**Hand-over note: visit to the limb clinic**

The clinic fits people who have lost the whole left arm at the shoulder. Many live far from a workshop or a dependable socket, and give up powered arms. They want an unpowered arm with a hand: the wearer sets its pose with the sound hand, and it stays there.

- Forty a year, each made to one wearer's chest scan. The first wearer is waiting.
- It must match the sound arm: 250 mm shoulder to elbow, 245 mm elbow to wrist, 180 mm wrist to fingertip, each within 5 mm.
- Forearm no more than 90 mm across, to go under a shirt. Whole arm with harness no more than 1.7 kg.
- Arm straight and level, it holds 0.25 kg in the hand. Hanging, it carries a 3 kg bag.
- Shoulder: 120° forward, 40° back, 80° out to the side. Elbow: 110°. Wrist: 80° of turn and 45° of bend, each way.
- The grip settles round uneven things, stays closed without effort and opens in one movement. Closing it must not tire the wearer.
- The wearer puts it on with one hand. The clinic's straps are 50 mm webbing.
- Worn all day, indoors and out, with sweat, drizzle and dust. It must not pinch skin or catch clothes. ISO 22523 applies.

The clinic can pay for an arm that costs us €3,000 in parts and labour, with any tools spread over the first year's arms.

We are a small orthopaedic workshop that buys in its machined and printed parts. One technician builds and services the arms with hand tools, and we can't pay for a set of production moulds.

**Design reasoning**

## What a level arm asks of each joint

The hard case is the arm straight out with 0.25 kg at the knuckles, 572 mm from the shoulder: 0.25 × 9.81 × 0.572 = 1.4 N·m. My mass budget is 0.24 kg at 0.13 m, 0.21 kg at 0.35 m, 0.06 kg at 0.48 m and 0.24 kg at 0.58 m, which adds 2.7 N·m. The shoulder must hold 4.1 N·m, the elbow 2.

The 3 kg bag is a hanging load. On a level arm it would add about 17 N·m, which no joint worn on a shoulder should try to hold.

## Staying put with only one hand to help

| Question | Chosen | Rejected |
|---|---|---|
| Holding a pose | Sprung friction faces | Toothed locks: 10° steps move the fingertip 75 mm about the elbow, and the only free hand would have to release and pose at once |
| Shoulder | Separate swing, lift and turn | A ball: one clamp sets all directions, so posing one disturbs the others |
| Closing the hand | Ratchet dial behind the elbow | A cable from the shoulder blade: it would have to pull 56 mm of tendon and keep pulling |
| Sharing the grip | Floating balance link | A fixed bar: the first finger to touch stops the rest |

Friction is taken as 0.3 on nylon, 0.35 on aluminium and 0.7 on rubber. I allow 90 N of the lift's 860 N and 60 N of the elbow's 1,000 N for closing the nylon ears on the joint.

| Axis | Travel | Needs, N·m | Holds, N·m | Working |
|---|---|---|---|---|
| Shoulder swing | −45 to 135° | 4.1 | 7.6 | 0.3 × 860 N × (20 + 9.3 mm) |
| Shoulder lift | 0 to 90° | 3.8 | 5.8 | 2 × 0.3 × 770 N × 12.6 mm |
| Upper arm turn | ±60° | 2 | 4.2 | estimate, to be tested |
| Elbow | 0 to 125° | 2 | 3.2 | 2 × 0.35 × 940 N × 4.9 mm |
| Wrist turn | ±90° | 0.3 | 0.7 | estimate, to be tested |
| Wrist tilt | ±20° | 0.5 | 1.6 | 2 × 0.3 × 560 N × 4.8 mm |
| Wrist bend | ±55° | 0.4 | 2.1 | 0.7 × 210 N × 14.5 mm |

Nylon creeps, so the disc springs stand in series. The three in each shoulder pack are pressed by 1.6 mm together, and 0.2 mm of wear costs 13 % of that travel. A single disc would lose 38 %.

## A shoulder that is hard to pry open

The yoke bears on the friction cone out to a radius of 22.7 mm, so it lifts off only at 860 N × 22.7 mm = 19.5 N·m. The lift joint slips at 5.8 N·m, long before that, unless it stands against a stop. A flatted spindle keys yoke and washer together, so the swing never turns the adjusting screw. A 6 mm shock cord from the yoke to the upper arm helps the lift; I leave it out of the torques.

## A thin arm inside a soft outline

Two 6.35 mm aluminium plates form a narrow triangle from the rotator to the elbow axle. Held level in front, the arm puts about 3 N·m on their upper pins, which stand 10.9 mm apart across the arm: 275 N each, or 7 MPa in a 6 mm eye. The same plates in nylon would sag about 40 times as much (1.7 against 69 GPa). Thin shells and a silicone skin give the volume.

## Getting the tendon through a moving wrist

The main tendon crosses the tilt and bend axes through eyes in their pins. If it ran 5 mm beside the bend axis, 55° of bend would change its length by 4.8 mm, and its 110 N would bend the wrist with 0.55 N·m. Two sealed 6902-2RS ball bearings carry the bend, and an O-ring brakes it.

## Five digits on one pull

With 0.8 N·m on the dial, the 5.6 mm winding radius gives 143 N, of which I expect 110 N after friction. The tendon doubles back through the balance link and goes on to the thumb. The link is pulled with about 160 N, or 40 N a finger. At a straight finger's tip that gives 40 × 3.6 / 86 = 1.7 N on the long fingers and 2.1 N on the short ones; I expect 4 N at the thumb. Pinched with 4 N between the thumb and three fingers, a thing is held by 2 × 0.7 × 4 = 5.6 N, against 2.5 N for 0.25 kg.

Square ratchet faces hold the pull. Pulling the dial out 1.6 mm lets it go, and elastic cords open the digits.

## Forty arms don't pay for moulds

There are 40 different nylon pieces. At an assumed €3,000 a mould, tools alone would cost €3,000 an arm in the first year, the whole aim. So they are printed, and only the silicone is moulded. Its ten moulds would still add €750 an arm at that price, so they are printed too. The socket still follows seven chest sections drawn in the model, and the harness a few flats and curves drawn to match; each wearer's scan must replace both before anything is printed or cut, and the fit be tried.

| Pieces | Material | Process, and what it asks |
|---|---|---|
| Shoulder discs, cone and yoke, barrel, rotator, fork, dial, covers, wrist, palm, digits, hook, buckle, clip | PA12 | Sintered from powder; 0.2 to 0.3 mm between moving faces, pin seats reamed, bearing stubs and the elbow's cheeks milled |
| Humerus, brace | Aluminium 6061-T6 | Cut from plate, so flat |
| Lift axle, link pins, knuckle caps | Aluminium 6061-T6 | Turned |
| Swing spindle, elbow axle, wrist and bend pins | Stainless 303 | Turned, flats milled; eyes rounded, and polished out to their rims |
| Keyed washer, balance link, dial spring | Stainless 304 | Washer and link cut from sheet, the link's eyes rounded and polished; spring coiled |
| Socket, deltoid shell, cage, forearm shell | Tough resin | Printed upright; slanted edges cut back to a blunt land |
| Pads, sleeves, glove and its digits | Silicone | Pressed in moulds or over lasts; digits made apart, so that their lasts draw out |
| Harness, straps | Neoprene, webbing | Cut flat, sewn |

The spacing of printed pegs scatters, so the cone's four pegs sit in radial slots. Their 0.2 mm of play at a 17 mm radius is 0.7° of backlash, or 8 mm at the fingertip.

Bought parts are the disc springs, bearings, O-rings, coiled pins, screws, washers, cords, inserts, magnets and the dial's lined bush.

## Building it, and getting back in

1. Pin the digits, close the two palm frames on the wrist's cross link, and add knuckles, fingers and palm plate.
2. Build the shoulder stack on its spindle and screw it to the socket in its harness.
3. Build the upper arm and hang it in the yoke; join the forearm; add the dial and hand.
4. Thread and knot the cords, then fit pads and skins.

A key through the socket's middle sets the swing, and a spanner holds the elbow axle while its screw is set. The palm lid opens onto the balance link.

## Check against the note

| Target | Verdict |
|---|---|
| Lengths | Met: 247, 245 and 183 mm, skin included, against 250, 245 and 180 mm, each within 5 mm |
| Forearm 90 mm | Met: 74 mm wide, and about 73 mm deep over the dial |
| 1.7 kg | To be weighed; I estimate 1.35 kg |
| 0.25 kg on a level arm | To be tested: the joints should hold at least 1.5 times what it asks, but that rests on assumed friction, and so does the pinch |
| 3 kg hanging | To be tested: sized for 30 N at the knuckle bars, but not proven with a handle in curled fingers. A jolt can double the bag's 29 N, so the whole arm, from tendon to harness, must be worked out and proved at 60 N |
| Shoulder forward and back, elbow | The joints reach 125° at the elbow, and 135° and 45° at the shoulder; how far the sleeves and the elbow's gaiter let them go is to be tested |
| Shoulder 80° to the side | Missed: the joint reaches 90°, but the upper sleeve meets the deltoid shell at about 71°. The sleeve must be recut to clear it at 80°, and may get bulkier |
| Wrist | Missed in the glove: the joints reach 90° and 55°, but the glove's button will probably let go before the ends. Still to be worked out is a cuff that closes round the forearm sleeve without a button, lined with thin nylon cloth, because bare silicone would grip the sleeve. It may let in dust, and its drag on the oval forearm must be tested through 80° of turn |
| Grip | To be tested: 0.8 N·m on the dial closes it, the digits share the pull, and drawing the dial out releases it. Wearers must try whether its 1.6 turns tire them |
| One-handed dressing | To be tested; the buckle is magnetic |
| 50 mm webbing | Met: 52 mm slots |
| Weather, pinching, ISO 22523 | Pinching is missed: the skins leave the front of the elbow open, and that gap can nip fingers. A neoprene gaiter, open behind for the dial, must close it, though it may stiffen the bend; how it is held and folds is still to be worked out. The rest is to be tested, with clothes drawn over the dial too; the bearings are 6902-2RS, because open ones would take in sweat and dust. The disc springs, the thrust washer and the bearings aren't stainless and would rust in sweat, so springs and washer must get a zinc-flake coating, and the bearings give way to sealed stainless ones of the same size |
| Hand tools | Met for the friction screws, which take 2.5 and 4 mm keys and a 10 mm spanner; the bonded glove digits are the slow job |
| €3,000 | Not costed; printing, flat plates and standard springs serve it. It needs quotes for parts and moulds, and a timed first build, which must also show whether one technician can make forty a year |

These weak spots stay open. The grip is light, and its tendon rubs in plain eyes: if it frays the load drops. So the balance link is steel, as the wrist pins are, because aluminium is about half as hard and would groove sooner; the eyes in link and pins are rounded and polished. A wear test must show how long the tendon then lasts. A raised arm or bent elbow slips under the bag; that fall must be tested for bruising, and the technician teaches the wearer to hang a bag only on a straight, lowered arm. The spindle has 1 mm of wall between its M6 thread and its flats: that must be worked out for 860 N and the washer's 2.4 N·m together, notch included, or the flats set wider apart. The wide washers on the swing's and the lift's springs may cone; if they do at 860 N, thicker ones must replace them.

The model that follows doesn't have the recut upper sleeve, the cuff without a button or the elbow's gaiter yet. I won't release it until all three and the other changes above are made, the open sums and the cost are worked out, and every test named here is passed, both bag tests and the tendon's wear test among them.

design.py (build123d, millimetres) builds the pieces and their assembly, and ends with product, the parts list, where each made piece names the folder of its shop programs. Part 1 of 4:

FILE: design.py
"""Unpowered left arm prosthesis for a shoulder disarticulation, hanging with the palm forward.

x points outward, -y forward, z up. The sound hand poses the arm and sprung friction faces hold it;
a ratchet dial behind the elbow winds the tendon that closes fingers and thumb, and lets it go when pulled out. Elastic cords open them.
"""
import math
from functools import cache

from build123d import *


PLAY, SLIP, LEAD = 0.3, 0.2, 0.6  # between printed faces that pass each other; in all, where a piece slides into a printed seat; a lead-in chamfer
RUN, SPRUNG = 0.04, 0.04  # an axle under its reamed hole; a wrapped bush or a coiled pin over its hole as fitted (the pin 0.2 when free)
PEG_FLOAT = 1  # a printed peg's room along its slot, for the scatter of the pegs' spacing
SHELL_WALL, SKIN_WALL, PAD_WALL = 1.6, 1, 1
SMALL, LARGE = 2.2, 3  # thread-forming screws
SCREW_HEAD, PITCH = {SMALL: 4.2, LARGE: 5.6}, {3: 0.5, 4: 0.7, 5: 0.8, 6: 1}
M4_WASHER, M4_WIDE_WASHER, M4_THICK_WASHER = (4.3, 9, 0.8), (4.3, 12, 1), (4.3, 12, 1.6)  # ISO 7089, ISO 7093, DIN 7349: bore, outside, thickness
M5_WASHER, M6_WIDE_WASHER, THRUST_WASHER = (5.3, 10, 1), (6.4, 18, 1.6), (12, 26, 1)  # ISO 7089, ISO 7093, AS 1226
WAVE_WASHER = (5.3, 9, 0.5)  # as fitted; it is 1.2 high when free
# Disc springs in series, so that they follow the nylon's creep, warmth and wear: bore, outside, thickness, free height, count, newtons as fitted
SHOULDER_STACK, ELBOW_STACK = (12.2, 25, 0.9, 1.6, 3, 860), (8.2, 16, 0.9, 1.25, 5, 1000)  # DIN 2093 B 25 and A 16, pressed by 1.6 and 1.3
TILT_STACK, LIGHT_STACK = (4.2, 12, 0.6, 1, 3, 560), (4.2, 8, 0.4, 0.6, 7, 210)  # a size between the series, and A 8, pressed by 0.9 and 1.05
STACK_SET, TAKE_UP = 0.75, 1  # the share of its cone by which a disc is pressed; the gap that a screw has left to take up wear
BEARING_BORE, BEARING_D, BEARING_W, BEARING_SPLIT = 15, 28, 7, 19.2  # 6902
BOND = 0.15  # a side, for the adhesive that holds a bearing's ring in a printed seat

# Socket and harness, from the shoulder's centre. Rows: place along the body, two limits each way across, fullness, widest line.
CHEST_X, SOCKET_WALL, HARNESS_T, CHEST_HALF = -47, 3, 2.5, 112
CHEST = [(0, -34, 34, -45, 36, 2.2, 0), (6, -54, 54, -105, 50, 2.3, -14), (20, -74, 74, -165, 58, 2.4, -32), (50, -93, 93, -225, 62, 2.4, -50),
         (90, -105, 105, -260, 64, 2.5, -60), (150, -CHEST_HALF, CHEST_HALF, -280, 76, 3.4, -64), (255, -CHEST_HALF, CHEST_HALF, -290, 95, 4, -64)]
SOCKET_FLAT_D, SOCKET_TURN, SOCKET_TIP = 62, 14, 14  # the petals lie round a line that is turned forward and tipped up
SOCKET_APEX, SOCKET_RIM_DEPTH, SOCKET_CENTRE = 420, 52, (-42, -30)  # their edges lean toward a point inside the chest
SOCKET_PETALS = [(-16, 88, 40), (-50, 71, 1), (-52, 77, 2), (-92, 66, 24), (-93, 36, 1), (-100, 45), (-129, 53), (-146, 21), (-141, 13, 1), (-150, 15),
                 (-164, -24, 30), (-157, -42), (-146, -39, 1), (-151, -46), (-131, -73, 14), (-113, -68, 1), (-127, -87), (-94, -123, 24), (-73, -122, 1),
                 (-68, -147, 18), (-8, -140, 14), (-7, -124, 0.5), (-4, -137), (39, -127, 14), (41, -118, 0.5), (44, -126, 3), (62, -108, 24), (70, -72),
                 (78, -50, 40), (70, 12, 4), (73, 28, 30), (60, 72, 40), (34, 90, 3), (36, 67, 1)]
SOCKET_SLITS = [[(-134, 4), (-121, -10), (-106, -7)], [(-121, -10), (-123, -15)], [(-98, -2), (-88, 6), (-86, -20), (-70, -40), (-44, -39)],
                [(-70, -40), (-80, -51), (-96, -60)], [(-80, -51), (-73, -66)], [(-28, -40), (-11, -43), (5, -39)], [(-11, -43), (-11, -65)],
                [(-59, -82), (-49, -90), (-10, -94)], [(-49, -90), (-62, -107)], [(-11, -80), (-8, -109)], [(25, -29), (36, -21), (57, -14)],
                [(57, -80), (47, -82), (47, -96)], [(-59, 54), (-56, 45), (-59, 34)], [(31, 47), (37, 44)]]
SLIT_W, SLIT_FORKS = 2, [SOCKET_SLITS[k][0] for k in (1, 3, 4, 6, 8)]
# Where the rim runs out at a slant it is cut back to a blunt land: over the shoulder (x, y), and down the back (x, z)
SOCKET_TOP_LAND = [(-117.5, -32.5, 1), (-123, -15, 60), (-129.5, 1, 30), (-120, 19, 60), (-105, 40, 30), (-104.5, 51, 1), (-140, 49), (-140, -28)]
SOCKET_BACK_LAND = [(-138, 56), (-128, 36, 40), (-110, 25, 40), (-99, 8, 40), (-82, -4, 10), (-80, -28, 120), (-84, -48), (-150, -48), (-150, 56)]
ARM_HOLE = [(-30, -54), (-50, -54, 6), (-75, -33, 40), (-88, -2, 40), (-77, 34, 40), (-50, 55), (-30, 62)]
HARNESS_FRONT = [(-112, 90), (-129, 65), (-166, 18, 60), (-201, -2, 90), (-262, -26), (-286, -47), (-254, -109), (-151, -93, 90), (-113, -103, 50),
                 (-91, -130, 50), (-73, -166), (-30, -170)]
HARNESS_BACK = [(-112, 90), (-129, 65), (-166, 18), (-190, -29, 30), (-241, -46), (-276, -56), (-254, -107), (-147, -95, 10), (-118, -150, 40), (-76, -155),
                (-73, -166), (-30, -170)]
HARNESS_SLOTS, HARNESS_SLOT = [(-234, -57), (-185, -38), (-148, -25)], (57, 7)
HARNESS_WING, HARNESS_ROLL = (-299, -90), (22, 129, 40, 12)  # a panel starts flat from here; each roll: heading, run to its start, radius, angle
HARNESS_LOBES = [[(60, 44, 40, 30), (2, 14, 87, 70)], [(-52, 67, 40, 23), (21, 21, 78, 80)]]  # over the shoulder and under the arm
STRAP_W, STRAP_T = 50, 1.5
CHEST_STRAP_SLOPE, NECK_STRAP_SLOPE = 27, -54
HOOK_REACH, HOOK_T, HOOK_W = 26, 3, 66  # from the harness's first slot to the strap's
CHEST_STRAP_LEG, CHEST_STRAP_TAIL, NECK_STRAP_LEG, NECK_STRAP_AT = 62, 80, 45, (-257, -77)
BUCKLE_W, BUCKLE_T, BUCKLE_PAD_T, BUCKLE_AT = 58, 4, 1.5, (-24, 24)  # along the chest strap, on the back
BUCKLE_SCREW_AT, BUCKLE_SCREW_PITCH, BUCKLE_MAGNET_PITCH, BUCKLE_MAGNET = 27, 42, 36, (8, 2)
CLIP_AT, CLIP_SLOPE, CLIP_W, CLIP_H = (-94, 0, 65.8), 6, 40, 8  # the mouth of the sleeve's clip, on top of the shoulder
TAB_SLOT_X, TAB_SLOT, TAB_T = -80, (28, 7), 1.5

# Shoulder, from its centre
BASE_X, RING_X, DRUM_X, CONE_X, CONE_TOP_X, YOKE_BACK_X, YOKE_X = -42, -35, -31, -25, -19, -24, -10
BASE_D, DRUM_D, DRUM_STEP_D, RING_D, CONE_D, CONE_TOP_D, JOURNAL_D, YOKE_D, CAP_D = 57, 50, 41, 48, 48, 27, 24, 60, 56
CONE_FLANK, CONE_BAND_R, CONE_WEAR = (22.7, -20), 17, 1  # the yoke bears on the cone from the flank's end in to this radius
JOURNAL_X, SWING_SEAT_X, KEY_HOLE = -22.5, -30, 6
SPINDLE_HEAD, SPINDLE, SPINDLE_FLATS, SPINDLE_ROOT, KEYED_WASHER_T = (26, 3), (10, 22.5), 8, 2.5, 1.9  # diameter, length
SPINDLE_X = YOKE_X - SPINDLE_HEAD[1] / 2
LUG_R, LUG_D, LUG_HOLE, DRUM_LUG_ANGLE, RING_LUG_ANGLE, LUG_HALF_ANGLE = 33, 13, 8, 146, 38, 11
BASE_SCREW_R, BASE_SCREW_ANGLES, CONE_PEG_ANGLES, CONE_PEG_D = 17, (45, 135, 225, 315), (0, 90, 180, 270), 6
CAP_RING, YOKE_DISH = (34, 37), (27, 1)  # the dish's radius and depth
BOLLARD_X, BOLLARD_END, BOLLARD_D, BOLLARD_NECK_D, CORD_D = -17, 40, 15, 8, 6
LIFT_Z, BARREL_R, BARREL_HALF, EAR_Y, BARREL_BAND = -36, 15, 22.5, 29, 8
LIFT_TOOTH, BARREL_LAND_R = (132, 155), 10.5  # degrees round the barrel; its ends rub outside this radius
AXLE_FLANGE, AXLE_COLLAR, AXLE_SHANK = (28, 2.5), (17, 6), (13, 57)  # diameter, length
AXLE_SPIGOT = (12, 61.2)  # guides the springs
ROTATOR_TOP, ROTATOR_HEAD, ROTATOR_NECK, ROTATOR_X = -47, (22.5, 5), (19, 9), (-14.5, 12)
ROTATOR_SHOULDER = ROTATOR_TOP - ROTATOR_HEAD[1] - ROTATOR_NECK[1]
ROTATOR_SIDE = [(13, ROTATOR_SHOULDER), (15.5, -86, 60), (12, -109.5, 11)]
BUTTON_Z, BUTTON_D, CORD_BOSS_Z, CORD_BOSS_R, TRUNNION = -86, 16, -96, 12, (7, 17, -65)
CAP_SCREW_Y, CAP_SCREW_Z, CAP_SEAT_X, CAP_INSERT_X, CAP_GAP = 14.5, -53.5, 8, -4, 1  # the screws lie halfway along the seat
CROWN_RELIEF, TWIST_LUG_R, TWIST_LUG_H = 5, (12, 17.5), 3.2
SWING, LIFT, TWIST, ELBOW, DELTOID_LIFT = (-45, 135), (0, 90), (-60, 60), (0, 125), (0, 70)
DELTOID = [(-84, -76, 42, -42, 42, 2.6), (-55, -82, 48, -43, 43, 2.6), (-22, -86, 52, -43.5, 43.5, 2.6), (5, -82, 48, -43.5, 43.5, 2.6), (24, -72, 38, -42, 42, 2.6)]
DELTOID_FACE = [(0, 21, 90), (28, 18, 60), (46, 9), (46, -12), (38, -28, 30), (26, -50, 20), (22, -72, 10), (0, -81, 30)]
DELTOID_SKID = [(35.5, -90), (35.5, -76, 10), (46, -42), (60, -42), (60, -90)]  # rides on the cage
DELTOID_WINDOW = [(23, -3), (35, 4), (40.5, 0), (40.5, -14), (25, -27)]
DELTOID_LANDS = [[(12, 0.5), (30, 0.5), (30, -14.5), (12, -14.5)],  # from the front: they blunt the windows' ends and the lower edge
                 [(-30, -18.5), (0, -18.5, 70), (22, -25.5, 40), (36, -39.5, 20), (38, -52), (-30, -52)]]

# Upper arm. The links are drawn from the elbow, cage and cover from the shoulder's centre.
UPPER_ARM, LINK_T, PIN_D, PIN_HEAD = 247, 6.35, 6, (10, 1.5)
LINK_PIN_L, LINK_PIN_X = 27, ROTATOR_X[0] + PIN_HEAD[1]
FLAT_HEAD, HEAD_FLATS, ELBOW_AXLE = (12, 3), 10, [(8, 3.9), (PIN_D, 31.1)]  # two flats hold the head; the collar guides the springs
LINK_KEEPER_AT = (1.8, -90.5)  # a washer here laps both pins' heads
HUMERUS_EYE, HUMERUS_EYE_D, HUMERUS_FOOT_D, HUMERUS_LEAN = (5.5, 150), 11, 12, 4
HUMERUS_FRONT = [(-5.5, 35, 20), (-7, 117, 12)]
HUMERUS = [(9.5, 148), (10, 132, 20), (16, 120, 10), (17, 58, 30), (18.5, 48, 3), (24, 44, 1), (11, 19, 10), (13.5, 5, 8), (8, -2.5, 10), (1, -5.3), (-2.5, 4.5),
           (4, 9, 3), (2, 19, 20), *HUMERUS_FRONT, (1, 130, 12), (1.5, 148)]
HUMERUS_SLOT = [(5.5, 123, 2), (9, 114, 8), (10, 44, 20), (6.5, 30, 1), (2.5, 40, 20), (2, 114, 8)]
BRACE_EYE, BRACE_EYE_D, BRACE_LEAN = (2, 148), 14.5, -1.5
BRACE = [(-3.5, 143.5), (6, 131, 12), (-2.5, 93, 40), (-1, 23, 40), (-5.5, 1, 10), (-5, -5, 1), (3, -8.1), (8, -7.97), (10.5, 14, 40), (11, 91, 40), (16, 133, 14), (8, 151.5)]
CAGE_FRONT, SPINE_HALF, SPINE_Z, CAGE_SCREW_Z, CAGE_THREAD = -17.5, 11, (-182, -134), (-151, -161), (3, 11)
CAGE = [(-224, -26, 26, -16, 28, (4, 2.3), 0), (-185, -27.5, 27.5, -17, 30, (4, 2.3), 0), (-130, -28, 28, -17, 30, (4, 2.3), 0), (-74, -28, 28, -17, 28, (4, 2.3), 0)]
CAGE_FRONT_CUTS = [[(0, -70), (26, -70), (25, -123), (0, -131)], [(0, -182), (24.5, -180), (24, -230), (0, -230)]]
CAGE_FRONT_WINDOW = [(SPINE_HALF - 1, -136), (24, -135), (24, -168), (SPINE_HALF - 1, -170)]
CAGE_BACK_CUT = [(0, -70), (26, -70), (25.5, -89), (6, -111, 12), (6, -182, 4), (14, -197, 20), (22, -204), (12, -211, 20), (0, -212)]
CAGE_SIDE = [(-20, -76), (-3, -76), (35, -76), (35, -222.5), (16, -221, 30), (-4, -211, 6), (-20, -190)]
CAGE_BACK_WINDOW_X, CAGE_BACK_WINDOW_Y, CAGE_BACK_WINDOW_Z = (19.5, 23.5), 16.5, (-168, -136)
# From the side: these cuts blunt the horns, back and front, and the edges below the spine
CAGE_LANDS = [[(9, -70), (11.5, -89.5, 1), (20, -89.5), (20, -70)], [(-10.5, -70), (-11.5, -122, 1), (-20, -125), (-20, -70)],
              [(-20, -185), (-11.5, -179.5), (-11.5, -205), (-20, -205)]]
UPPER_COVER_BACK = CAGE_FRONT - PLAY
UPPER_COVER = [(-193, -25.5, 25.5, -28, -4, 3, -16), (-155, -28, 28, -30, -2, 3, -16), (-105, -29, 29, -30, -2, 3, -16), (-66, -27, 27, -29, -3, 3, -16)]
UPPER_COVER_FACE = [(0, -77), (22, -77.5, 2), (25, -68), (32, -68), (32, -180), (10, -191.5, 1.5), (7, -180, 1), (0, -180)]
UPPER_COVER_ROOM = [(0, -79), (32, -79.5), (32, -178), (11, -189), (8.5, -178), (0, -178)]
UPPER_COVER_TAB = [(0, -54), (5, -54, 1), (5.5, -68, 20), (7, -79, 2), (0, -79)]
COVER_FIX_Y, COVER_LUG_Z, COVER_PEG_Z = -22.5, -178, -140

# Forearm, from the elbow.
FOREARM, TILT_DROP, FORK_HALF_DEPTH, HORN_X, NOTCH_FLOOR, CHEEK_Z = 245, 27, 10, 12, -8.2, -4.8
FORK = [(-198, 26, 8), (-170, 26, 8), (-29, 31, FORK_HALF_DEPTH), (-15, 24.5, FORK_HALF_DEPTH), (8, 10.5, FORK_HALF_DEPTH)]  # z, half width, half depth
FORK_BLOCK_X, FORK_BLOCK_Z, FORK_SCREW_Z = 13, -187.5, -192.5
FORK_WINDOW = [(0, -22, 20), (11, -24.5, 20), (22.5, -34, 2), (18.5, -170), (18.5, FORK_BLOCK_Z), (FORK_BLOCK_X, FORK_BLOCK_Z), (FORK_BLOCK_X, -200), (0, -200)]
FORK_CHANNEL = [(0, -40), (25.5, -40, 3), (21.5, -168, 3), (0, -168)]  # lightens the legs from inside
FOREARM_COVER = [(-171, 15, 13, 13), (-48, 21.5, 17, 17), (-24, 22.5, 9, 16)]  # z, half width, front, back
FOREARM_COVER_TOP = [(0, -36.5, 12), (13.5, -27), (26, -37.5)]
FOREARM_PEG_X, FOREARM_PEG_D, SPIGOT = 13.5, 3, (19, 6)
DIAL_Z, DIAL_D, DIAL_BOSS_D, DIAL_Y, DIAL_T = -16.5, 29, 15, 35, 5.5
SPOOL_D, SPOOL_Y, SPOOL_FLANGE_T, DIAL_TURN, DIAL_PULL = 10.4, (13.5, 16), 2, 580, 1.6  # it winds 56 mm of tendon
RATCHET_R, RATCHET_H, RATCHET_PITCH, FORK_TEETH = (7, 9.5), 1.2, 20, 4  # degrees from tooth to tooth; the fork has so many on each side
DIAL_BUSH, DIAL_BUSH_Y = (6, 8, 6), 16.5  # ISO 3547, lined with PTFE
DIAL_AXLE, DIAL_AXLE_HEAD, DIAL_AXLE_THREAD = (6, 16), (10, 4.5), (5, 9.5)  # ISO 7379
DIAL_SPRING = {"wire": 0.9, "outer": 8.4, "active_coils": 3, "free_length": 12.5, "fitted_length": 8.5}  # 18 N seated, 25 N pulled
DIAL_HEAD_Y = FORK_HALF_DEPTH + DIAL_AXLE[1]
DIAL_SPRING_Y = DIAL_HEAD_Y - DIAL_SPRING["fitted_length"]
SHELL_END_X = 30
FOREARM_SHELL = [(-204, -29.5, 29.5, -19, 19, 2.6, 0), (-188, -SHELL_END_X, SHELL_END_X, -19, 19, 2.6, 0), (-130, -29.5, 29.5, -22, 21, 2.6, 0),
                 (-80, -31.5, 31.5, -26, 24, 2.6, 0), (-30, -33.5, 33.5, -28, 26, 2.6, 0), (2, -32.5, 32.5, -27, 25, 2.6, 0)]
SHELL_FRONT_CUT = [(0, 5), (40, 5), (40, -23), (30, -26, 6), (23, -46, 20), (1, -62, 4), (1, -158, 8), (18, -170, 30), (26.5, -181, 10), (27, -210), (0, -210)]
SHELL_BACK_CUT = [(0, -8), (8, -8, 8), (14, -17, 7), (1, -40, 20), (1, -163, 14), (15, -185, 4), (13, -194, 4), (21, -202), (21, -210), (0, -210)]
SHELL_BACK_TOP = [(0, 5), (40, 5), (40, -22), (30.5, -21), (25, -2, 18), (0, -1)]
SLEEVE_TOP, SLEEVE_END, SLEEVE_D, SLEEVE_FLANGE = -171, -203, 29, (36, 5)

# Wrist. The fork is drawn from the tilt axis, the cross link from the bend axis.
TILT_Z = TILT_DROP - FOREARM
SHANK_D, SHANK_TOP, SHANK_GROOVE, KEEPER = 18, 36, (12, 29, 33), (3, 24)
KEEPER_Y, KEEPER_Z = (SHANK_GROOVE[0] + KEEPER[0]) / 2 + 0.1, TILT_Z + SHANK_GROOVE[2] - KEEPER[0] / 2
TURN_RING, TURN_RING_GAP, BEND_RING, BEND_RING_GAP = (12, 3), 2.4, (26, 3), 2.5  # O-rings, and the height they are squeezed to
TURN_SHIM = (12, 18, 0.5)  # DIN 988, picked from 0.1 to 1 thick to set the squeeze
HUB_D, HUB_HALF, WRIST_EAR_Y, CROSS_RING_D, CROSS_HALF, CROSS_NECK_HALF = 13.5, 10, 14.5, 32, 9.5, 4  # the ring's wall is 2 thick
WRIST_FORK_SIDE = [(0, 14.7), (10.5, 14.7), (16, 7, 6), (16, -4, 12), (11.5, -12), (HUB_HALF, -12), (HUB_HALF, 7.2, 1), (0, 7.2)]
CROSS_TONGUE, CROSS_EYE = [(-6, 0), (6, 0), (1.5, 15.5), (-1.5, 15.5)], 8
CROSS_NECK, CROSS_BLEND = [(CROSS_HALF, 14), (CROSS_HALF, 23, 6), (6, TILT_DROP)], [(6, 13), (6, 14.8), (CROSS_NECK_HALF, 15.7, 3), (CROSS_NECK_HALF, 19)]
TILT_PIN_HEAD, WRIST_PIN_EYE, BEND_SEAT_X = (FLAT_HEAD[0], 5), (3, 4.6), -14  # the tendon crosses both axes in countersunk eyes
BEND_LUG, BEND_LUG_SPAN = [(16.3, 6), (19, 6), (19, 12), (15, 18.5), (15, 12), (16.3, 12)], 36  # radius and x; degrees
WRIST_TURN, WRIST_TILT, WRIST_BEND, STOP_HALF = (-90, 90), (-20, 20), (-55, 55), 12

# Hand
PALM_EAR, STUB_D = (CROSS_HALF + BEND_RING_GAP, 20), BEARING_BORE - RUN / 2
LEG_X, LEG_D, LEG_BEND_R, LEG_BEND_Z, LEG_END, LEG_SPIGOT = 31.5, 16, 22, -40, -58, (10, 7.5)
BRIDGE_Z, BRIDGE_SCREW = (-26, -16.6), (-8, 3.3, -21.5)
HEEL_BLEND = [(-19, -5.5), (-20, -5.5), (-20, -13, 12), (-27, -17.5), (-19, -20)]  # the ear flows into the leg
BAR_Z, BAR_Y, SHELF_Y, SHELF_BACK = (-70, -64.5), (-1.5, 7.6), 4.8, 11
PLATE_Y, PLATE_SCREW, BAR_SCREW, SPIGOT_SCREW_Z = (-13, -8.2), (27, -41), (4.5, -67.3), -54
PALM_PLATE = [(0, -17), (9, -17), (16, -24, 10), (28, -31, 12), (32, -46, 30), (32, -68, 10), (26, -78, 10), (25, -99, 1), (22, -99, 1), (20, -80, 7), (3.5, -80, 7),
              (1.5, -99, 1), (0, -99)]
LID = [(0, -37), (15, -37, 3), (17, -49.5, 40), (15, -62, 3), (0, -62)]
LID_BEVEL, PALM_HOLLOW, PALM_HOLLOW_DEPTH = (3, 1.2), [(0, -66.5), (14, -66.5, 4), (20, -84), (0, -84)], 1
LID_SCREW, PALM_BOSS_D, PALM_BOSS_Y = (13, -40), 4.4, -4.5
BALANCE, BALANCE_Z, BALANCE_EYE_X, EYE_ROUND, GRIP_TRAVEL, HOUSING_TOP = (20, 8, 3.04), -57.5, 6, 0.7, 24, -27.8  # the tendon's steel eyes are rounded
BALANCE_EYES = [(-BALANCE_EYE_X, 5), (0, 3), (BALANCE_EYE_X, 5)]  # x, diameter
TENDON_FAN, GUIDE_R = [(5, -41), (12, -41), (23, -59.5), (23, BAR_Z[1]), (5, BAR_Z[1])], 4  # an outer tendon runs straight to its block's guide
KNUCKLE_Z, KNUCKLE_PITCH, KNUCKLE_LINK, KNUCKLE_D, KNUCKLE_Y, SPREAD = -80, 21, 15, 11.8, (-7, SHELF_Y - M5_WASHER[2]), 4
RED_RING, KNUCKLE_CAP, KNUCKLE_POST = (10, 12.3, 1.6), (9, 2), (5, 8.7)
KNUCKLE_LOBE, KNUCKLE_HEEL_Z = [(7, 5), (6, -10.5, 3)], -5.9  # below this a lobe lies behind the link's neck, and takes a knock on the finger
BLOCK_SCREW = (-7.2, 6.8)
SPLAY = {"long": 4, "short": 17}
BONES = {"long": (40, 23), "short": (28, 19)}
FINGERS = {"index": (1.5, "short"), "middle": (0.5, "long"), "ring": (-0.5, "long"), "little": (-1.5, "short")}  # pitches from the centre, size
JOINT_R, TONGUE_W, TIP_L, TENDON_Y, TENDON_BORE, TENDON_D, ELASTIC_D = 6, 8.5, 23, 3.6, 1.5, 0.8, 1
BONE_W, FINGER_PIN_D, TONGUE_BORE = {"proximal": 18, "middle": 16, "distal": 15}, 3, 3.3
CUSHION = {"proximal": (-10, 13), "middle": (-8, 7.5)}  # from a bone's own pin, and from the next
KNUCKLE_PIN, MIDDLE_PIN, END_PIN = ((FINGER_PIN_D, length) for length in (18, 16, 14))  # ISO 8751
FINGER_CURL, THUMB_CURL, THUMB_CLOSED, THUMB_SWING = (80, 80, 60), (50, 50), (25, 40), (0, 80)
THUMB_AT, THUMB_LEAN, THUMB_BOSS_D, THUMB_JOURNAL, THUMB_SEAT, THUMB_INSERT = (29, 0, -16), 30, 15, (7.5, 5), 2.3, -9
THUMB_KNUCKLE, THUMB_BONE, THUMB_DROOP = (35, -4), 24, (23, 5)  # out from the post and along it; degrees below square
METACARPAL, METACARPAL_W = [(0, 0), (8.5, 0), (17, -9, 6), (26, -9), (31.4, 4), (26, 8, 6), (0, 8)], 14
DUCT_D, DUCT_R, THUMB_WAY_Y, THUMB_WAY_Z = 2, 6, -4.3, -6.3  # the tendon's duct to the thumb, its bends, and where it passes the post
THUMB_FAN = [(-4, -5.3), (-0.6, -5.3, 2.5), (2, -16), (16, -16), (16, 1.5), (1.5, -3.2, 6), (-4, -3.2)]  # the dial takes up the 3 mm that the opposed thumb gives back

PALM_PAD = [(-74, -42.6, 42.6, -14.2, 13.2, (5, 8), 0), (-46, -42, 42.2, -14.2, 10.8, (5, 8), 0), (-26, -39.5, 41, -14.2, 9.2, (5, 8), 0)]
PALM_PAD_WINDOW = [(0, -36), (20, -36, 6), (27, -56, 12), (19, -68.5, 5), (0, -68.5)]
PALM_PAD_FACE = [(-50, -36), (-28, -27, 8), (0, -30, 40), (20, -28, 6), (33, -38, 8), (38, -47), (50, -47), (50, -66), (22, -71.5, 10), (-22, -71.5, 10), (-50, -64)]
UPPER_SLEEVE = [(-250, -25, 25, -26, 31, 2.4, 0), (-218, -29.5, 29.5, -31, 29.4, 2.4, 0), (-195, -33, 32.5, -35, 32, 2.4, 0), (-150, -34, 34.5, -38, 35, 2.4, 0),
                (-110, -33, 35, -37, 36, 2.5, 0), (-80, -36, 50, -42, 42, 2.6, 0), (-50, -40, 64, -49, 49, 3, 0), (-8, -41, 68, -56, 56, 3.4, 0),
                (25, -41, 64, -53, 53, 3.1, 0), (58, -41, 53, -42, 42, 2.4, 0), (80, -40, 40, -34, 34, 2.2, 0)]
UPPER_SLEEVE_TOP = [(-60, 76), (80, 56), (80, 90), (-60, 90)]
UPPER_SLEEVE_END = [(0, -246), (10, -246, 2), (40, -208), (40, -260), (0, -260)]
UPPER_SLEEVE_ARCH = [(0, -204), (14, -204, 14), (18, -232, 10), (16, -260), (0, -260)]
FOLD_CENTRE, FOLD_PITCH, FOLD_H = (-47, 45), (23, 30), 2.2
BICEPS, BICEPS_Z, BICEPS_H = (24, 37), -148, 2  # half width and half length
UPPER_SLEEVE_CREASE, SLEEVE_PORT_D = [(0, -234), (-40, -206), (-40, -260), (0, -260)], 88
FOREARM_SLEEVE = [(-220, -30, 30, -20, 20, 2.6, 0), (-188, -31, 31, -20, 20, 2.6, 0), (-130, -31.5, 31.5, -23, 22, 2.6, 0), (-80, -34.5, 34.5, -28, 26, 2.6, 0),
                  (-26, -37, 37, -31, 29, 2.6, 0), (0, -34.5, 34.5, -29, 27.5, 2.6, 0), (24, -33, 33, -28, 26.5, 2.6, 0)]
SLEEVE_BACK_TOP = [(0, 30), (45, 30), (45, -14), (35, -14), (26, -0.5, 12), (7.5, -0.5), (7.5, 22, 7), (0, 22)]
SLEEVE_FRONT_CUT = [(0, 30), (45, 30), (45, -14), (32, -16, 8), (22, -30, 14), (5, -32, 3), (0.6, -56), (0.6, -153), (14, -153, 10), (27, -185, 30), (26, -225), (0, -225)]
SLEEVE_BACK_CUT = [(13, -154), (14.5, -154), (16, -198, 3), (26, -204, 4), (45, -200), (45, -225), (0, -225), (0, -217), (13, -217, 12)]
GLOVE = [(-105, -47, 47, -7.5, 6.5, 6, 0), (-99, -50.5, 50.5, -13.5, 12, 5.5, 0), (-82, -46.5, 46.5, -16, 15.6, 5, 0), (-62, -44.5, 44.5, -16.5, 15.2, 5, 0),
         (-44, -43.5, 46, -17, 14.5, 4.4, 0), (-30, -40.5, 54, -18, 15, 3.6, 0), (-20, -36, 56, -19, 17, 3.2, 0), (-9, -31, 42, -20.5, 20.5, 2.8, 0),
         (5, -28, 29, -21.5, 21.5, 2.7, 0), (30, -30, 30, -22, 23, 2.6, 0), (50, -33, 33, -22, 23, 2.6, 0), (76, -33, 33, -22, 23, 2.6, 0)]
GLOVE_CUFF, GLOVE_STUD_Z, GLOVE_EYE_Z = [(0, 73), (15, 73, 16), (27, 44, 30), (29, 27), (45, 27), (45, 85), (0, 85)], 57, 20
GLOVE_WEB_Z, GLOVE_THENAR_R = -100, 21  # beyond these the glove is solid round its digits, which are bonded in
GLOVE_CREASE, STALL_BACK = (15.5, 6), 3  # a bent finger lies in a crease between the webs: width, height above its pin
STUD_D, STUD_RING_D, STUD_Y, SLEEVE_SLIT = 10, 18, (20, 21.8), (-181, -56)
STALL_START, THUMB_STALL_START, THUMB_BAND = 9, 18, (21, 25.5)
STRETCH, LOOP_STRETCH = 0.03, 0.2  # a side, where silicone grips as it is fitted

SHOULDER_Z = 675
ELBOW_Z = SHOULDER_Z - UPPER_ARM
WRIST_Z = ELBOW_Z - FOREARM

CUT, KEEP = Mode.SUBTRACT, Mode.INTERSECT
WAY = {"X": Vector(1, 0, 0), "Y": Vector(0, 1, 0), "Z": Vector(0, 0, 1)}
SIDES = (1, -1)


# Sketches and features that many pieces share

def across(axis, at=0):
    """The sketch plane square to an axis: (y, z) across X, (x, z) across Y, (x, y) across Z."""
    return {"X": Plane.YZ.offset(at), "Y": Plane.XZ.offset(-at), "Z": Plane.XY.offset(at)}[axis]


def facing(point, way):
    """The place of a round part whose z points that way."""
    return Plane(origin=point, z_dir=way).location


def polar(r, degrees, centre=(0, 0)):
    return centre[0] + r * math.cos(math.radians(degrees)), centre[1] + r * math.sin(math.radians(degrees))


def turned(points, degrees):
    return [(*polar(math.hypot(u, v), math.degrees(math.atan2(v, u)) + degrees), *rest) for u, v, *rest in points]


def flipped(points, side=-1):
    return [(side * u, *rest) for u, *rest in points]


def both_halves(half):
    return half + flipped([p for p in half[::-1] if p[0]])


def outline(points, radius=0):
    """A face through corners (u, v) or (u, v, corner radius)."""
    corners, runs = [Vector(*p[:2]) for p in points], []
    wanted = [p[2] if len(p) > 2 else radius for p in points]
    for k, here in enumerate(corners):
        after = (k + 1) % len(corners)
        back, on = corners[k - 1] - here, corners[after] - here
        half = math.radians(back.get_angle(on)) / 2
        if half > math.radians(89.99):
            continue
        if not wanted[k]:
            runs.append([here])
            continue
        reach = min(wanted[k] / math.tan(half), back.length * (0.47 if wanted[k - 1] else 0.94), on.length * (0.47 if wanted[after] else 0.94))
        crown = reach * (1 - math.sin(half)) / math.cos(half)
        back, on = back.normalized(), on.normalized()
        runs.append([here + back * reach, here + (back + on).normalized() * crown, here + on * reach])
    edges = []
    for run, following in zip(runs, runs[1:] + runs[:1]):
        if len(run) == 3:
            edges.append(Edge.make_three_point_arc(*run))
        edges.append(Edge.make_line(run[-1], following[0]))
    face = Face(Wire(edges))
    return face if face.normal_at().Z > 0 else -face


def sector(inner, outer, start, end, centre=(0, 0)):
    """Part of a ring: a stop lug, or the groove that it runs in."""
    rims = [[polar(r, a, centre) for a in (start, (start + end) / 2, end)] for r in (inner, outer)]
    return Face(Wire([Edge.make_line(rims[0][0], rims[1][0]), Edge.make_three_point_arc(*rims[1]),
                      Edge.make_line(rims[1][2], rims[0][2]), Edge.make_three_point_arc(*rims[0][::-1])]))


def slab(shape, axis, start, end, radius=0):
    """An outline extruded along an axis."""
    face = outline(shape, radius) if isinstance(shape, list) else shape
    return Solid.extrude(across(axis, start) * face, WAY[axis] * (end - start))


def block(x, y, z):
    return Solid.make_box(*(abs(b - a) for a, b in (x, y, z)), Plane((min(x), min(y), min(z))))


def rod(d, axis, start, end, at=(0, 0)):
    origin = across(axis, min(start, end)).from_local_coords(at)
    return Solid.make_cylinder(d / 2, abs(end - start), Plane(origin, z_dir=WAY[axis]))


def spun(profile, axis, at=(0, 0)):
    """A profile of (radius, place along the axis) revolved."""
    solid = Solid.revolve(Plane.XZ * outline(profile), 360, Axis.Z)
    return facing(across(axis).from_local_coords(at), WAY[axis]) * solid


def swept_lug(profile, axis, start, span):
    """A profile of (radius, place along the axis) revolved through some degrees."""
    return across(axis).location * Rot(0, 0, start) * Solid.revolve(Plane.XZ * outline(profile), span, Axis.Z)


def tube(bore, d, axis, start, end, at=(0, 0)):
    return spun([(bore / 2, start), (d / 2, start), (d / 2, end), (bore / 2, end)], axis, at)


def passage(d, start, end):
    run = Vector(end) - Vector(start)
    return Solid.make_cylinder(d / 2, run.length, Plane(start, z_dir=run))


def flatted(d, flats, play=0):
    """The section of a round with two flats."""
    return (Face(Wire.make_circle((d + play) / 2)) & Face.make_rect(flats + play, 2 * d)).faces()[0]


def stack_height(stack):
    _, _, thickness, free, count, _ = stack
    return count * (free - STACK_SET * (free - thickness))


def screw_holes(places, d, length, grip):
    """Countersink, clearance hole through the grip, and pilot hole of thread-forming screws."""
    head, clear, pilot = SCREW_HEAD[d] / 2 + 0.1, d / 2 + 0.1, 0.4 * d
    hole = spun([(0, 2), (head, 2), (head, 0.1), (clear, 0.1 + clear - head), (clear, -grip), (pilot, -grip), (pilot, -length - 0.6), (0, -length - 0.6)], "Z")
    return [place * hole for place in places]


def even_rows(rows, count):
    """Rows at even steps, on curves through the given ones that never overshoot them."""
    rows = [(*r[:5], *(r[5] if isinstance(r[5], tuple) else (r[5], r[5])), r[6] if len(r) > 6 else (r[3] + r[4]) / 2) for r in rows]
    steps = [math.hypot(b[0] - a[0], max(abs(v - u) for u, v in zip(a[1:5], b[1:5]))) for a, b in zip(rows, rows[1:])]
    rates = [[(v - u) / h for u, v in zip(a, b)] for a, b, h in zip(rows, rows[1:], steps)]
    slopes = [rates[0], *([2 * p * q / (p + q) if p * q > 0 else 0 for p, q in zip(a, b)] for a, b in zip(rates, rates[1:])), rates[-1]]
    out = []
    for i in range(count):
        s, k = i * sum(steps) / (count - 1), 0
        while k < len(steps) - 1 and s > steps[k]:
            s, k = s - steps[k], k + 1
        t, h = s / steps[k], steps[k]
        out.append([(1 + 2 * t) * (1 - t) ** 2 * a + t * (1 - t) ** 2 * h * p + t * t * (3 - 2 * t) * b + t * t * (t - 1) * h * q
                    for a, b, p, q in zip(rows[k], rows[k + 1], slopes[k], slopes[k + 1])])
    return out


def section(z, x0, x1, y0, y1, front, back, mid, relief=None):
    """A closed curve at z; a fullness of 2 is an ellipse, 6 nearly square. relief(x, z) raises its front and back."""
    points, count = [], 64 if relief else 32
    for k in range(count):
        c, s = polar(1, 360 * (k / count + 5 / 16))
        power, depth = (back, y1 - mid) if s > 0 else (front, mid - y0)
        r = (abs(c) ** power + abs(s) ** power) ** (-1 / power)
        x = (x0 + x1) / 2 + (x1 - x0) / 2 * r * c
        points.append(Vector(x, mid + (depth + (relief(x, z) if relief else 0)) * r * s, z))
    return Wire([Edge.make_spline(points, periodic=True, parameters=list(range(count + 1)))])


def sculpted(rows, wall=0, plane=Plane.XY, closed=None, count=16, relief=None):
    """A smooth loft along z through rows (z, x0, x1, y0, y1, fullness, widest y).
    With a wall it is the room inside, which runs out past both ends, except the closed one (0 or -1)."""
    rows, laid = even_rows(rows, count), []
    for k, row in enumerate(rows):
        a, b = rows[max(k - 1, 0)], rows[min(k + 1, count - 1)]
        flare = [(b[i] - a[i]) / (b[0] - a[0]) * (-1) ** i for i in range(1, 5)]
        shift = wall * sum(math.sin(math.atan(f)) for f in flare) / 4
        if k in (0, count - 1):
            shift = wall * (1 if k == 0 else -1) * (1 if closed is not None and k == closed % count else -1)
        laid.append((row[0] + shift, *(row[i] + (shift * f - wall * math.hypot(1, f)) * (-1) ** i for i, f in enumerate(flare, 1)), *row[5:]))
    return Solid.make_loft([plane * section(*row, relief) for row in laid])


# Frames, and the places of screws

CHEST_PLANE = Plane((CHEST_X, 0, 0), x_dir=(0, -1, 0), z_dir=(-1, 0, 0))
HARNESS_Y = CHEST_HALF + HARNESS_T
HOOK_AT = polar(-HOOK_REACH, CHEST_STRAP_SLOPE, HARNESS_SLOTS[0])
STRAP_FRAME = Pos(HOOK_AT[0], 0, HOOK_AT[1]) * Rot(0, 180 - CHEST_STRAP_SLOPE, 0)  # x runs along the strap, away from the arm
NECK_FRAME = Pos(NECK_STRAP_AT[0], 0, NECK_STRAP_AT[1]) * Rot(0, 180 - NECK_STRAP_SLOPE, 0)
BUCKLE_FRAME = STRAP_FRAME * Pos(BUCKLE_AT[0], HARNESS_Y + BUCKLE_PAD_T, 0)
CLIP_FRAME = Pos(CLIP_AT) * Rot(0, CLIP_SLOPE, 0)
THUMB_FRAME = Pos(THUMB_AT) * Rot(0, THUMB_LEAN, 0)
THUMB_END_JOINT = polar(THUMB_BONE, -THUMB_DROOP[0], THUMB_KNUCKLE)
THUMB_BONE_FRAMES = [Pos(r, 0, h) * Rot(0, droop - 90, 0) * Rot(0, 0, -90) for (r, h), droop in zip((THUMB_KNUCKLE, THUMB_END_JOINT), THUMB_DROOP)]
LINK_PINS = [(y, z - UPPER_ARM) for y, z in turned([HUMERUS_EYE], HUMERUS_LEAN) + turned([BRACE_EYE], BRACE_LEAN)]

BASE_SCREWS = [facing((CHEST_X - SOCKET_WALL, *polar(BASE_SCREW_R, a)), (-1, 0, 0)) for a in BASE_SCREW_ANGLES]
CAP_SCREWS = [(side * CAP_SCREW_Y, CAP_SCREW_Z) for side in SIDES]
CAGE_SCREWS = [facing((-LINK_T / 2, CAGE_FRONT, z), (0, -1, 0)) for z in CAGE_SCREW_Z]
COVER_SCREWS = [facing((0, COVER_FIX_Y, UPPER_COVER_FACE[-1][1]), (0, 0, -1))]
FORK_SCREWS = [facing((side * (SHELL_END_X - 0.2), 0, FORK_SCREW_Z), (side, 0, 0)) for side in SIDES]
BUCKLE_SCREWS = [facing((BUCKLE_SCREW_AT, -0.5, side * BUCKLE_SCREW_PITCH / 2), (0, -1, 0)) for side in SIDES]
BRIDGE_SCREWS = [facing(BRIDGE_SCREW, (-1, 0, 0))]


def from_back(x, z, y):
    """A pair of screws that go in from the back of the hand."""
    return [facing((side * x, y, z), (0, 1, 0)) for side in SIDES]


PLATE_SCREWS, BAR_SCREWS = from_back(*PLATE_SCREW, 4.8), from_back(*BAR_SCREW, BAR_Y[1])
SPIGOT_SCREWS, LID_SCREWS = from_back(LEG_X, SPIGOT_SCREW_Z, BAR_Y[1]), from_back(*LID_SCREW, 4.6)
STRAND_Y = [side * (BALANCE[2] + 1) / 2 - TENDON_Y for side in SIDES]  # tendons lie behind the balance link and in front of it
THUMB_DUCT = [(0, -4.8, BRIDGE_Z[0] - 1), (0, -4.8, -20), *((THUMB_FRAME * Pos(x, THUMB_WAY_Y, THUMB_WAY_Z)).position for x in (-6, 0))]
THUMB_TENDON_BORE = Vector(13, 0, THUMB_WAY_Z), (THUMB_BONE_FRAMES[0] * Pos(0, -TENDON_Y, JOINT_R - 1)).position
TIP_KNOT_Z = -12


# Socket and harness

@cache
def chest(wall=0):
    return sculpted(CHEST, wall, CHEST_PLANE, closed=0, count=20)


def toward_chest(face):
    """An outline of the socket, carried inward toward the apex so that its edges stand nearly square to the wall."""
    plane = Plane(Pos(BASE_X, 0, 0) * Rot(0, 0, -SOCKET_TURN) * Rot(0, -SOCKET_TIP, 0) * Plane.YZ.location)
    rims = [plane.offset(-depth) * face.outer_wire().scale((SOCKET_APEX - depth) / (SOCKET_APEX - SOCKET_RIM_DEPTH), about=SOCKET_CENTRE) for depth in (-30, 170)]
    return Solid.make_loft(rims, ruled=True)


def make_socket():
    with BuildSketch() as slits:
        for line in SOCKET_SLITS:
            for a, b in zip(line, line[1:]):
                with Locations(((a[0] + b[0]) / 2, (a[1] + b[1]) / 2)):
                    Rectangle(math.dist(a, b) + SLIT_W / 2, SLIT_W, rotation=math.degrees(math.atan2(b[1] - a[1], b[0] - a[0])))
        with Locations(SLIT_FORKS):  # the petals' corners are blunt where three meet
            Circle(1.5 * SLIT_W)
    with BuildPart() as socket:
        add(chest())
        add(toward_chest(outline(SOCKET_PETALS, 8)), mode=KEEP)
        add(chest(SOCKET_WALL), mode=CUT)
        add([slab(SOCKET_TOP_LAND, "Z", 40, 70), slab(SOCKET_BACK_LAND, "Y", 50, 100)], mode=CUT)
        add(spun([(0, BASE_X), (SOCKET_FLAT_D / 2, BASE_X, 3), (SOCKET_FLAT_D / 2 + 5, CHEST_X - 2), (0, CHEST_X - 2)], "X"))
        add([toward_chest(face) for face in slits.faces()], mode=CUT)
        add([*screw_holes(BASE_SCREWS, LARGE, 22, 14), rod(KEY_HOLE, "X", CHEST_X - 10, RING_X)], mode=CUT)  # a key sets the swing's friction through the middle
    return socket.part


def harness_patches(frame, flat, branches):
    """The flats and rolls of a panel's inner face, from the wing outward: face, its frame as worn, its frame on the cutting table, radius."""
    reach, patches = 140, []
    face = frame * Face.make_rect(2 * reach, 2 * reach, Plane((reach, 0, 0)))
    for (heading, run, radius, angle), onward in branches:
        step = Rot(0, 0, heading) * Pos(run, 0)
        start = frame * step
        face = face.split(Plane(start * Plane.YZ.location), Keep.BOTTOM)
        roll = Face.revolve(Edge.make_line((0, -reach), (0, reach)), angle, Axis((0, 0, -radius), (0, 1, 0)))
        patches.append((start * roll, start, flat * step, radius))
        if onward:
            patches += harness_patches(start * Pos(0, 0, -radius) * Rot(0, angle, 0) * Pos(0, 0, radius),
                                       flat * step * Pos(math.radians(angle) * (radius + HARNESS_T / 2), 0), onward)
    return [(face, frame, flat, 0), *patches]


def harness_panel(shape, slots=()):
    """The patches, trimmed to a panel's outline and to the seams on the shoulder and under the arm."""
    with BuildPart() as stencil:
        with BuildSketch(across("Y")):
            add(outline(shape + ARM_HOLE, 8))
            if slots:
                with Locations(slots):
                    RectangleRounded(*HARNESS_SLOT, 3, rotation=90 + CHEST_STRAP_SLOPE, mode=CUT)
        extrude(amount=HARNESS_Y)
    flat = Pos(HARNESS_WING)
    patches = harness_patches(across("Y", -CHEST_HALF).location * flat, flat, [(HARNESS_ROLL, [(first, [(second, [])]) for first, second in HARNESS_LOBES])])
    return [((face & stencil.part).faces().sort_by(SortBy.AREA)[-1], *rest) for face, *rest in patches]


def make_harness_front():
    """Neoprene faced with nylon cloth on both sides, cut flat."""
    with BuildPart() as panel:
        add([Solid.thicken(face, HARNESS_T, frame.z_axis.direction) for face, frame, *_ in harness_panel(HARNESS_FRONT, HARNESS_SLOTS)])
    return panel.part


def make_harness_back():
    with BuildPart() as panel:
        add([Solid.thicken(face, HARNESS_T, frame.z_axis.direction).mirror(Plane.XZ) for face, frame, *_ in harness_panel(HARNESS_BACK)])
    return panel.part


CHEST_STRAP_Y = (-HARNESS_Y, HARNESS_Y + BUCKLE_PAD_T + BUCKLE_T - STRAP_T)  # its inner face, front and back
CHEST_STRAP_END = BUCKLE_AT[0] + BUCKLE_SCREW_AT - 7
STRAP_FOLD_R, STRAP_FOLD_AT, STRAP_HOLE_D = HOOK_T / 2, 3, 3


def strap_loop(leg, front, back, front_end, back_end):
    """The edge of a strap that runs from the chest round the far side to the back."""
    r = (back - front) / 2
    with BuildSketch() as loop:
        with Locations((leg, front + r)):
            Circle(r + STRAP_T)
            Circle(r, mode=CUT)
            Rectangle(2 * r, 3 * r, align=(Align.MIN, Align.CENTER), mode=KEEP)
        with Locations((leg, front)):
            Rectangle(leg - front_end, STRAP_T, align=(Align.MAX, Align.MAX))
        with Locations((leg, back)):
            Rectangle(leg - back_end, STRAP_T, align=(Align.MAX, Align.MIN))
    return loop.sketch

def make_chest_strap():
    front, back = CHEST_STRAP_Y
    with BuildPart() as strap:
        with BuildSketch():
            add(strap_loop(CHEST_STRAP_LEG, front, back, STRAP_FOLD_AT, CHEST_STRAP_END))
            add(sector(STRAP_FOLD_R, STRAP_FOLD_R + STRAP_T, 90, 270, (STRAP_FOLD_AT, front - STRAP_T - STRAP_FOLD_R)))
            with Locations((STRAP_FOLD_AT, front - STRAP_T - HOOK_T)):
                Rectangle(CHEST_STRAP_TAIL, STRAP_T, align=(Align.MIN, Align.MAX))
        extrude(amount=STRAP_W / 2, both=True)
        add([rod(STRAP_HOLE_D, "Y", back - 1, back + 3, (BUCKLE_AT[0] + BUCKLE_SCREW_AT, side * BUCKLE_SCREW_PITCH / 2)) for side in SIDES], mode=CUT)
    return strap.part


def make_neck_strap():
    with BuildPart() as strap:
        extrude(strap_loop(NECK_STRAP_LEG, STRAP_T - CHEST_HALF, CHEST_HALF - STRAP_T, 0, 0), amount=STRAP_W / 2, both=True)
    return strap.part


def make_strap_hook():
    """Its lip goes into one of the harness's three slots."""
    under, lip = -HARNESS_Y - STRAP_T, HARNESS_SLOT[1] / 2 - HOOK_REACH
    with BuildPart() as hook:
        with BuildSketch(across("Y", under)):
            add(outline([(lip - 3, -HOOK_W / 2, 10), (10, -HOOK_W / 2, 6), (10, HOOK_W / 2, 6), (lip - 3, HOOK_W / 2, 10)]))
            with Locations((0.5, 0), (-12, 0)):
                RectangleRounded(5, STRAP_W + 2, 0.8, mode=CUT)
        extrude(amount=HOOK_T)
        add(rod(HOOK_T - 0.1, "Z", -STRAP_W / 2 - 2, STRAP_W / 2 + 2, (STRAP_FOLD_AT, under - HOOK_T / 2)))
        inside = 0.2 - CHEST_HALF
        add(slab([(lip, under), (lip, inside), (lip + 6, inside), (lip + 6, inside + 2, 0.8), (lip - 3, inside + 2, 2), (lip - 3, under)], "Z", -22, 22))
    return hook.part


BUCKLE_MAGNETS = [(6, side * BUCKLE_MAGNET_PITCH / 2) for side in SIDES]
BUCKLE_CLEAT, CLEAT_LEAN = [(-14, -15), (-8, -13), (-8, 13), (-14, 15)], Vector(-0.35, 1, 0)


def make_buckle_base():
    with BuildPart() as base:
        with BuildSketch(across("Y", BUCKLE_T)):
            add(outline([(-22, -BUCKLE_W / 2, 7), (19, -BUCKLE_W / 2, 1), (19, BUCKLE_W / 2, 1), (-22, BUCKLE_W / 2, 7)]))
        extrude(amount=BUCKLE_T)
        chamfer(base.edges().group_by(Axis.Y)[-1], 0.6)
        add(Solid.extrude(across("Y", BUCKLE_T) * outline(BUCKLE_CLEAT, 2.5), CLEAT_LEAN * 3.5))  # undercut, so that the strap's pull draws the catch on
        add(block((12, 13), (BUCKLE_T - 0.8, BUCKLE_T), (-BUCKLE_W / 2, BUCKLE_W / 2)), mode=CUT)  # stitch groove
        with BuildSketch(across("Y", BUCKLE_T)):  # needle holes
            with Locations((12.5, 0)), GridLocations(0, 6, 1, 9):
                Circle(0.75)
        extrude(amount=BUCKLE_T, mode=CUT)
        add([rod(BUCKLE_MAGNET[0] + 0.2, "Y", BUCKLE_T - BUCKLE_MAGNET[1], BUCKLE_T, at) for at in BUCKLE_MAGNETS], mode=CUT)
    return base.part


def make_buckle_catch():
    top = 2 * BUCKLE_T
    with BuildPart() as catch:
        with BuildSketch():
            add(outline([(-19, BUCKLE_T), (35, BUCKLE_T), (35, top, 1), (7, top, 3), (3, top + 3, 3), (-19, top + 1.5, 2)]))
        extrude(amount=BUCKLE_W / 2, both=True)
        add(slab([(-19, 2 - BUCKLE_W / 2, 14), (35, -BUCKLE_W / 2, 2), (35, BUCKLE_W / 2, 2), (-19, BUCKLE_W / 2 - 2, 14)], "Y", 0, 15), mode=KEEP)
        add([spun([(0, top), (4, top), (3, top + 3), (0, top + 3)], "Y", (BUCKLE_SCREW_AT, side * BUCKLE_SCREW_PITCH / 2)) for side in SIDES])
        with BuildSketch(across("Y", top + 1.5)):  # finger dish
            with Locations((-2, 0)):
                SlotOverall(28, 7, rotation=90)
        extrude(amount=-3, mode=CUT)
        with BuildSketch(across("Y", BUCKLE_T)):
            add(outline(BUCKLE_CLEAT, 2.5))
            offset(amount=PLAY)
        extrude(amount=4, dir=CLEAT_LEAN, mode=CUT)
        add([rod(BUCKLE_MAGNET[0] + 0.2, "Y", BUCKLE_T, BUCKLE_T + BUCKLE_MAGNET[1], at) for at in BUCKLE_MAGNETS], mode=CUT)
        add(screw_holes(BUCKLE_SCREWS, SMALL, 10, 4.5), mode=CUT)
    return catch.part


def make_buckle_bar():
    """Clamps the chest strap's end under the catch."""
    with BuildPart() as bar:
        with BuildSketch(across("Y", BUCKLE_T - STRAP_T)):
            with Locations((BUCKLE_SCREW_AT, 0)):
                add(outline(turned(both_halves([(0, -6), (28.5, -6, 1), (28.5, 6, 1), (18, 6, 3), (11, 11, 6), (0, 11)]), -90)))
        extrude(amount=3)
        add(screw_holes(BUCKLE_SCREWS, SMALL, 10, 4.5), mode=CUT)
    return bar.part


BUCKLE_PAD = [(-18, -27, 8), (18, -27, 1), (18, 27, 1), (-18, 27, 8)]
LABEL = [(-18.5, -19, 1), (18.5, -19, 1), (18.5, 19, 1), (-18.5, 19, 1)]
LABEL_T, LABEL_AT = 0.5, (-208, -70)


def make_buckle_pad():
    with BuildPart() as pad:
        extrude(outline(BUCKLE_PAD), amount=BUCKLE_PAD_T)
    return pad.part


def make_label():
    with BuildPart() as label:
        extrude(outline(LABEL), amount=LABEL_T)
    return label.part


CLIP_FLOOR, CLIP_PRONG_T, CLIP_BARB_X = 1.8, 4.2, -13
TAB_Z = CLIP_FLOOR + CLIP_PRONG_T


def make_clip_housing():
    half = CLIP_W / 2
    with BuildPart() as housing:
        with BuildSketch():
            add(outline(turned(both_halves([(0, 0), (half, 0, 1), (half, 30, 1), (15, 30), (14, 38, 1), (0, 38)]), 90)))
        extrude(amount=CLIP_H)
        chamfer(housing.edges().group_by(Axis.Z)[-1], 0.6)
        add(block((-29, 0), (2 - half, half - 2), (CLIP_FLOOR, TAB_Z + SLIP)), mode=CUT)
        add(block((-28, CLIP_BARB_X), (-half, half), (CLIP_FLOOR, TAB_Z + SLIP)), mode=CUT)  # windows for the barbs
        add(block((-29, CLIP_BARB_X - 3), (8.3 - half, half - 8.3), (CLIP_FLOOR, TAB_Z + SLIP)))  # stops prongs and buttons at 22 MPa in the tongues
        button = [(-29, half - 1), (CLIP_BARB_X - 0.5, half - 1), (CLIP_BARB_X - 0.5, half + 2.2, 0.6), (-22, half + 2.2, 0.6), (-22, half), (-29, half)]
        for side in SIDES:  # a button on a tongue lies over each barb, and frees it in 1.1 mm
            add(slab([(x, side * y, *r) for x, y, *r in button], "Z", CLIP_FLOOR + 0.5, TAB_Z + SLIP - 0.5))
        add(rod(24, "Z", CLIP_H - 0.8, CLIP_H, (-38, 0)), mode=CUT)
    return housing.part


def make_clip_prong():
    """The sleeve's tab hangs on its cleat."""
    half, cleat = CLIP_W / 2, TAB_SLOT_X - CLIP_AT[0]
    with BuildPart() as prong:
        with BuildSketch(across("Z", CLIP_FLOOR)):
            add(outline(turned(both_halves([(0, -28), (half, -28, 1), (half, 0), (half - 2.2, 0), (half - 2.2, -CLIP_BARB_X), (half - 1.3, -CLIP_BARB_X),
                                            (half - 3, 22, 1), (half - 6.5, 22, 1), (half - 6.5, 13), (half - 3.8, 10), (half - 3.8, 0), (0, 0)]), 90)))
            with Locations((22.5, 0)):
                Rectangle(7, CLIP_W - 4, mode=CUT)
        extrude(amount=CLIP_PRONG_T)
        with BuildSketch(across("Z", CLIP_FLOOR + CLIP_PRONG_T)):
            with Locations((cleat, 0)):
                SlotOverall(*TAB_SLOT, rotation=90)
        extrude(amount=2)
        with BuildSketch(across("Z", CLIP_FLOOR + CLIP_PRONG_T + 2)):
            with Locations((cleat - 1, 0)):
                SlotOverall(TAB_SLOT[0] + 2, TAB_SLOT[1] + 3, rotation=90)
        extrude(amount=1.5)
    return prong.part


# Shoulder

def make_base_disc():
    with BuildPart() as disc:
        with BuildSketch(across("X", BASE_X)):
            Circle(BASE_D / 2)
        extrude(amount=RING_X - BASE_X)
        chamfer(disc.edges().group_by(Axis.X)[-1], 2.5)
        add(rod(DRUM_STEP_D + 0.2, "X", RING_X - 1.2, RING_X), mode=CUT)  # pilot for the drum
        add([rod(M6_WIDE_WASHER[1] + 2, "X", RING_X - 3.6, RING_X), rod(11.5, "X", BASE_X, RING_X)], mode=CUT)  # room for the swing's washer and screw
        add(screw_holes(BASE_SCREWS, LARGE, 22, 14), mode=CUT)
    return disc.part


def lug(angle, root):
    """An eye for the suspension cord."""
    with BuildSketch() as eye:
        add(sector(root, LUG_R - 2, angle - LUG_HALF_ANGLE, angle + LUG_HALF_ANGLE))
        with Locations(polar(LUG_R, angle)):
            Circle(LUG_D / 2)
            Circle(LUG_HOLE / 2, mode=CUT)
    return eye.sketch


def make_lug_ring():
    with BuildPart() as ring:
        with BuildSketch(across("X", RING_X)):
            Circle(RING_D / 2)
            add(lug(RING_LUG_ANGLE, RING_D / 2 - 1))
            Circle(DRUM_STEP_D / 2 + 0.1, mode=CUT)
        extrude(amount=DRUM_X - RING_X)
    return ring.part


def make_shoulder_drum():
    with BuildPart() as drum:
        add(spun([(0, RING_X - 1), (DRUM_STEP_D / 2 - 0.5, RING_X - 1), (DRUM_STEP_D / 2, RING_X - 0.5), (DRUM_STEP_D / 2, DRUM_X), (DRUM_D / 2, DRUM_X),
                  (DRUM_D / 2, CONE_X), (0, CONE_X)], "X"))
        with BuildSketch(across("X", DRUM_X + 1)):
            add(lug(DRUM_LUG_ANGLE, DRUM_D / 2 - 1))
        extrude(amount=4.5)
        add([rod(SPINDLE[0] + PLAY, "X", RING_X - 1, CONE_X), rod(SHOULDER_STACK[1] + 2 * PLAY, "X", RING_X - 1, SWING_SEAT_X)], mode=CUT)
        with BuildSketch(across("X", CONE_X)):  # radial slots centre the cone's pegs and take its torque on their flanks
            with PolarLocations(BASE_SCREW_R, len(CONE_PEG_ANGLES), CONE_PEG_ANGLES[0]):
                SlotOverall(CONE_PEG_D + PEG_FLOAT, CONE_PEG_D + SLIP)
        extrude(amount=-3.5, mode=CUT)
        add(screw_holes(BASE_SCREWS, LARGE, 22, 14), mode=CUT)
    return drum.part


def make_friction_cone():
    """The yoke is pressed on the rim of its face, and lifts off only under 19 N m of tipping."""
    eye, bore, floor = SPINDLE[0] / 2 + PLAY, JOURNAL_D / 2 + PLAY, JOURNAL_X - CONE_WEAR
    with BuildPart() as cone:
        add(spun([(eye, CONE_X), (CONE_D / 2, CONE_X), (CONE_D / 2, YOKE_BACK_X), CONE_FLANK, (CONE_TOP_D / 2, CONE_TOP_X), (bore + 0.4, CONE_TOP_X),
                  (bore, CONE_TOP_X - 0.4), (bore, floor), (eye + 2.5, floor), (eye, floor - 0.6)], "X"))
        add([rod(CONE_PEG_D, "X", CONE_X - 3, CONE_X, polar(BASE_SCREW_R, a)) for a in CONE_PEG_ANGLES])
    return cone.part
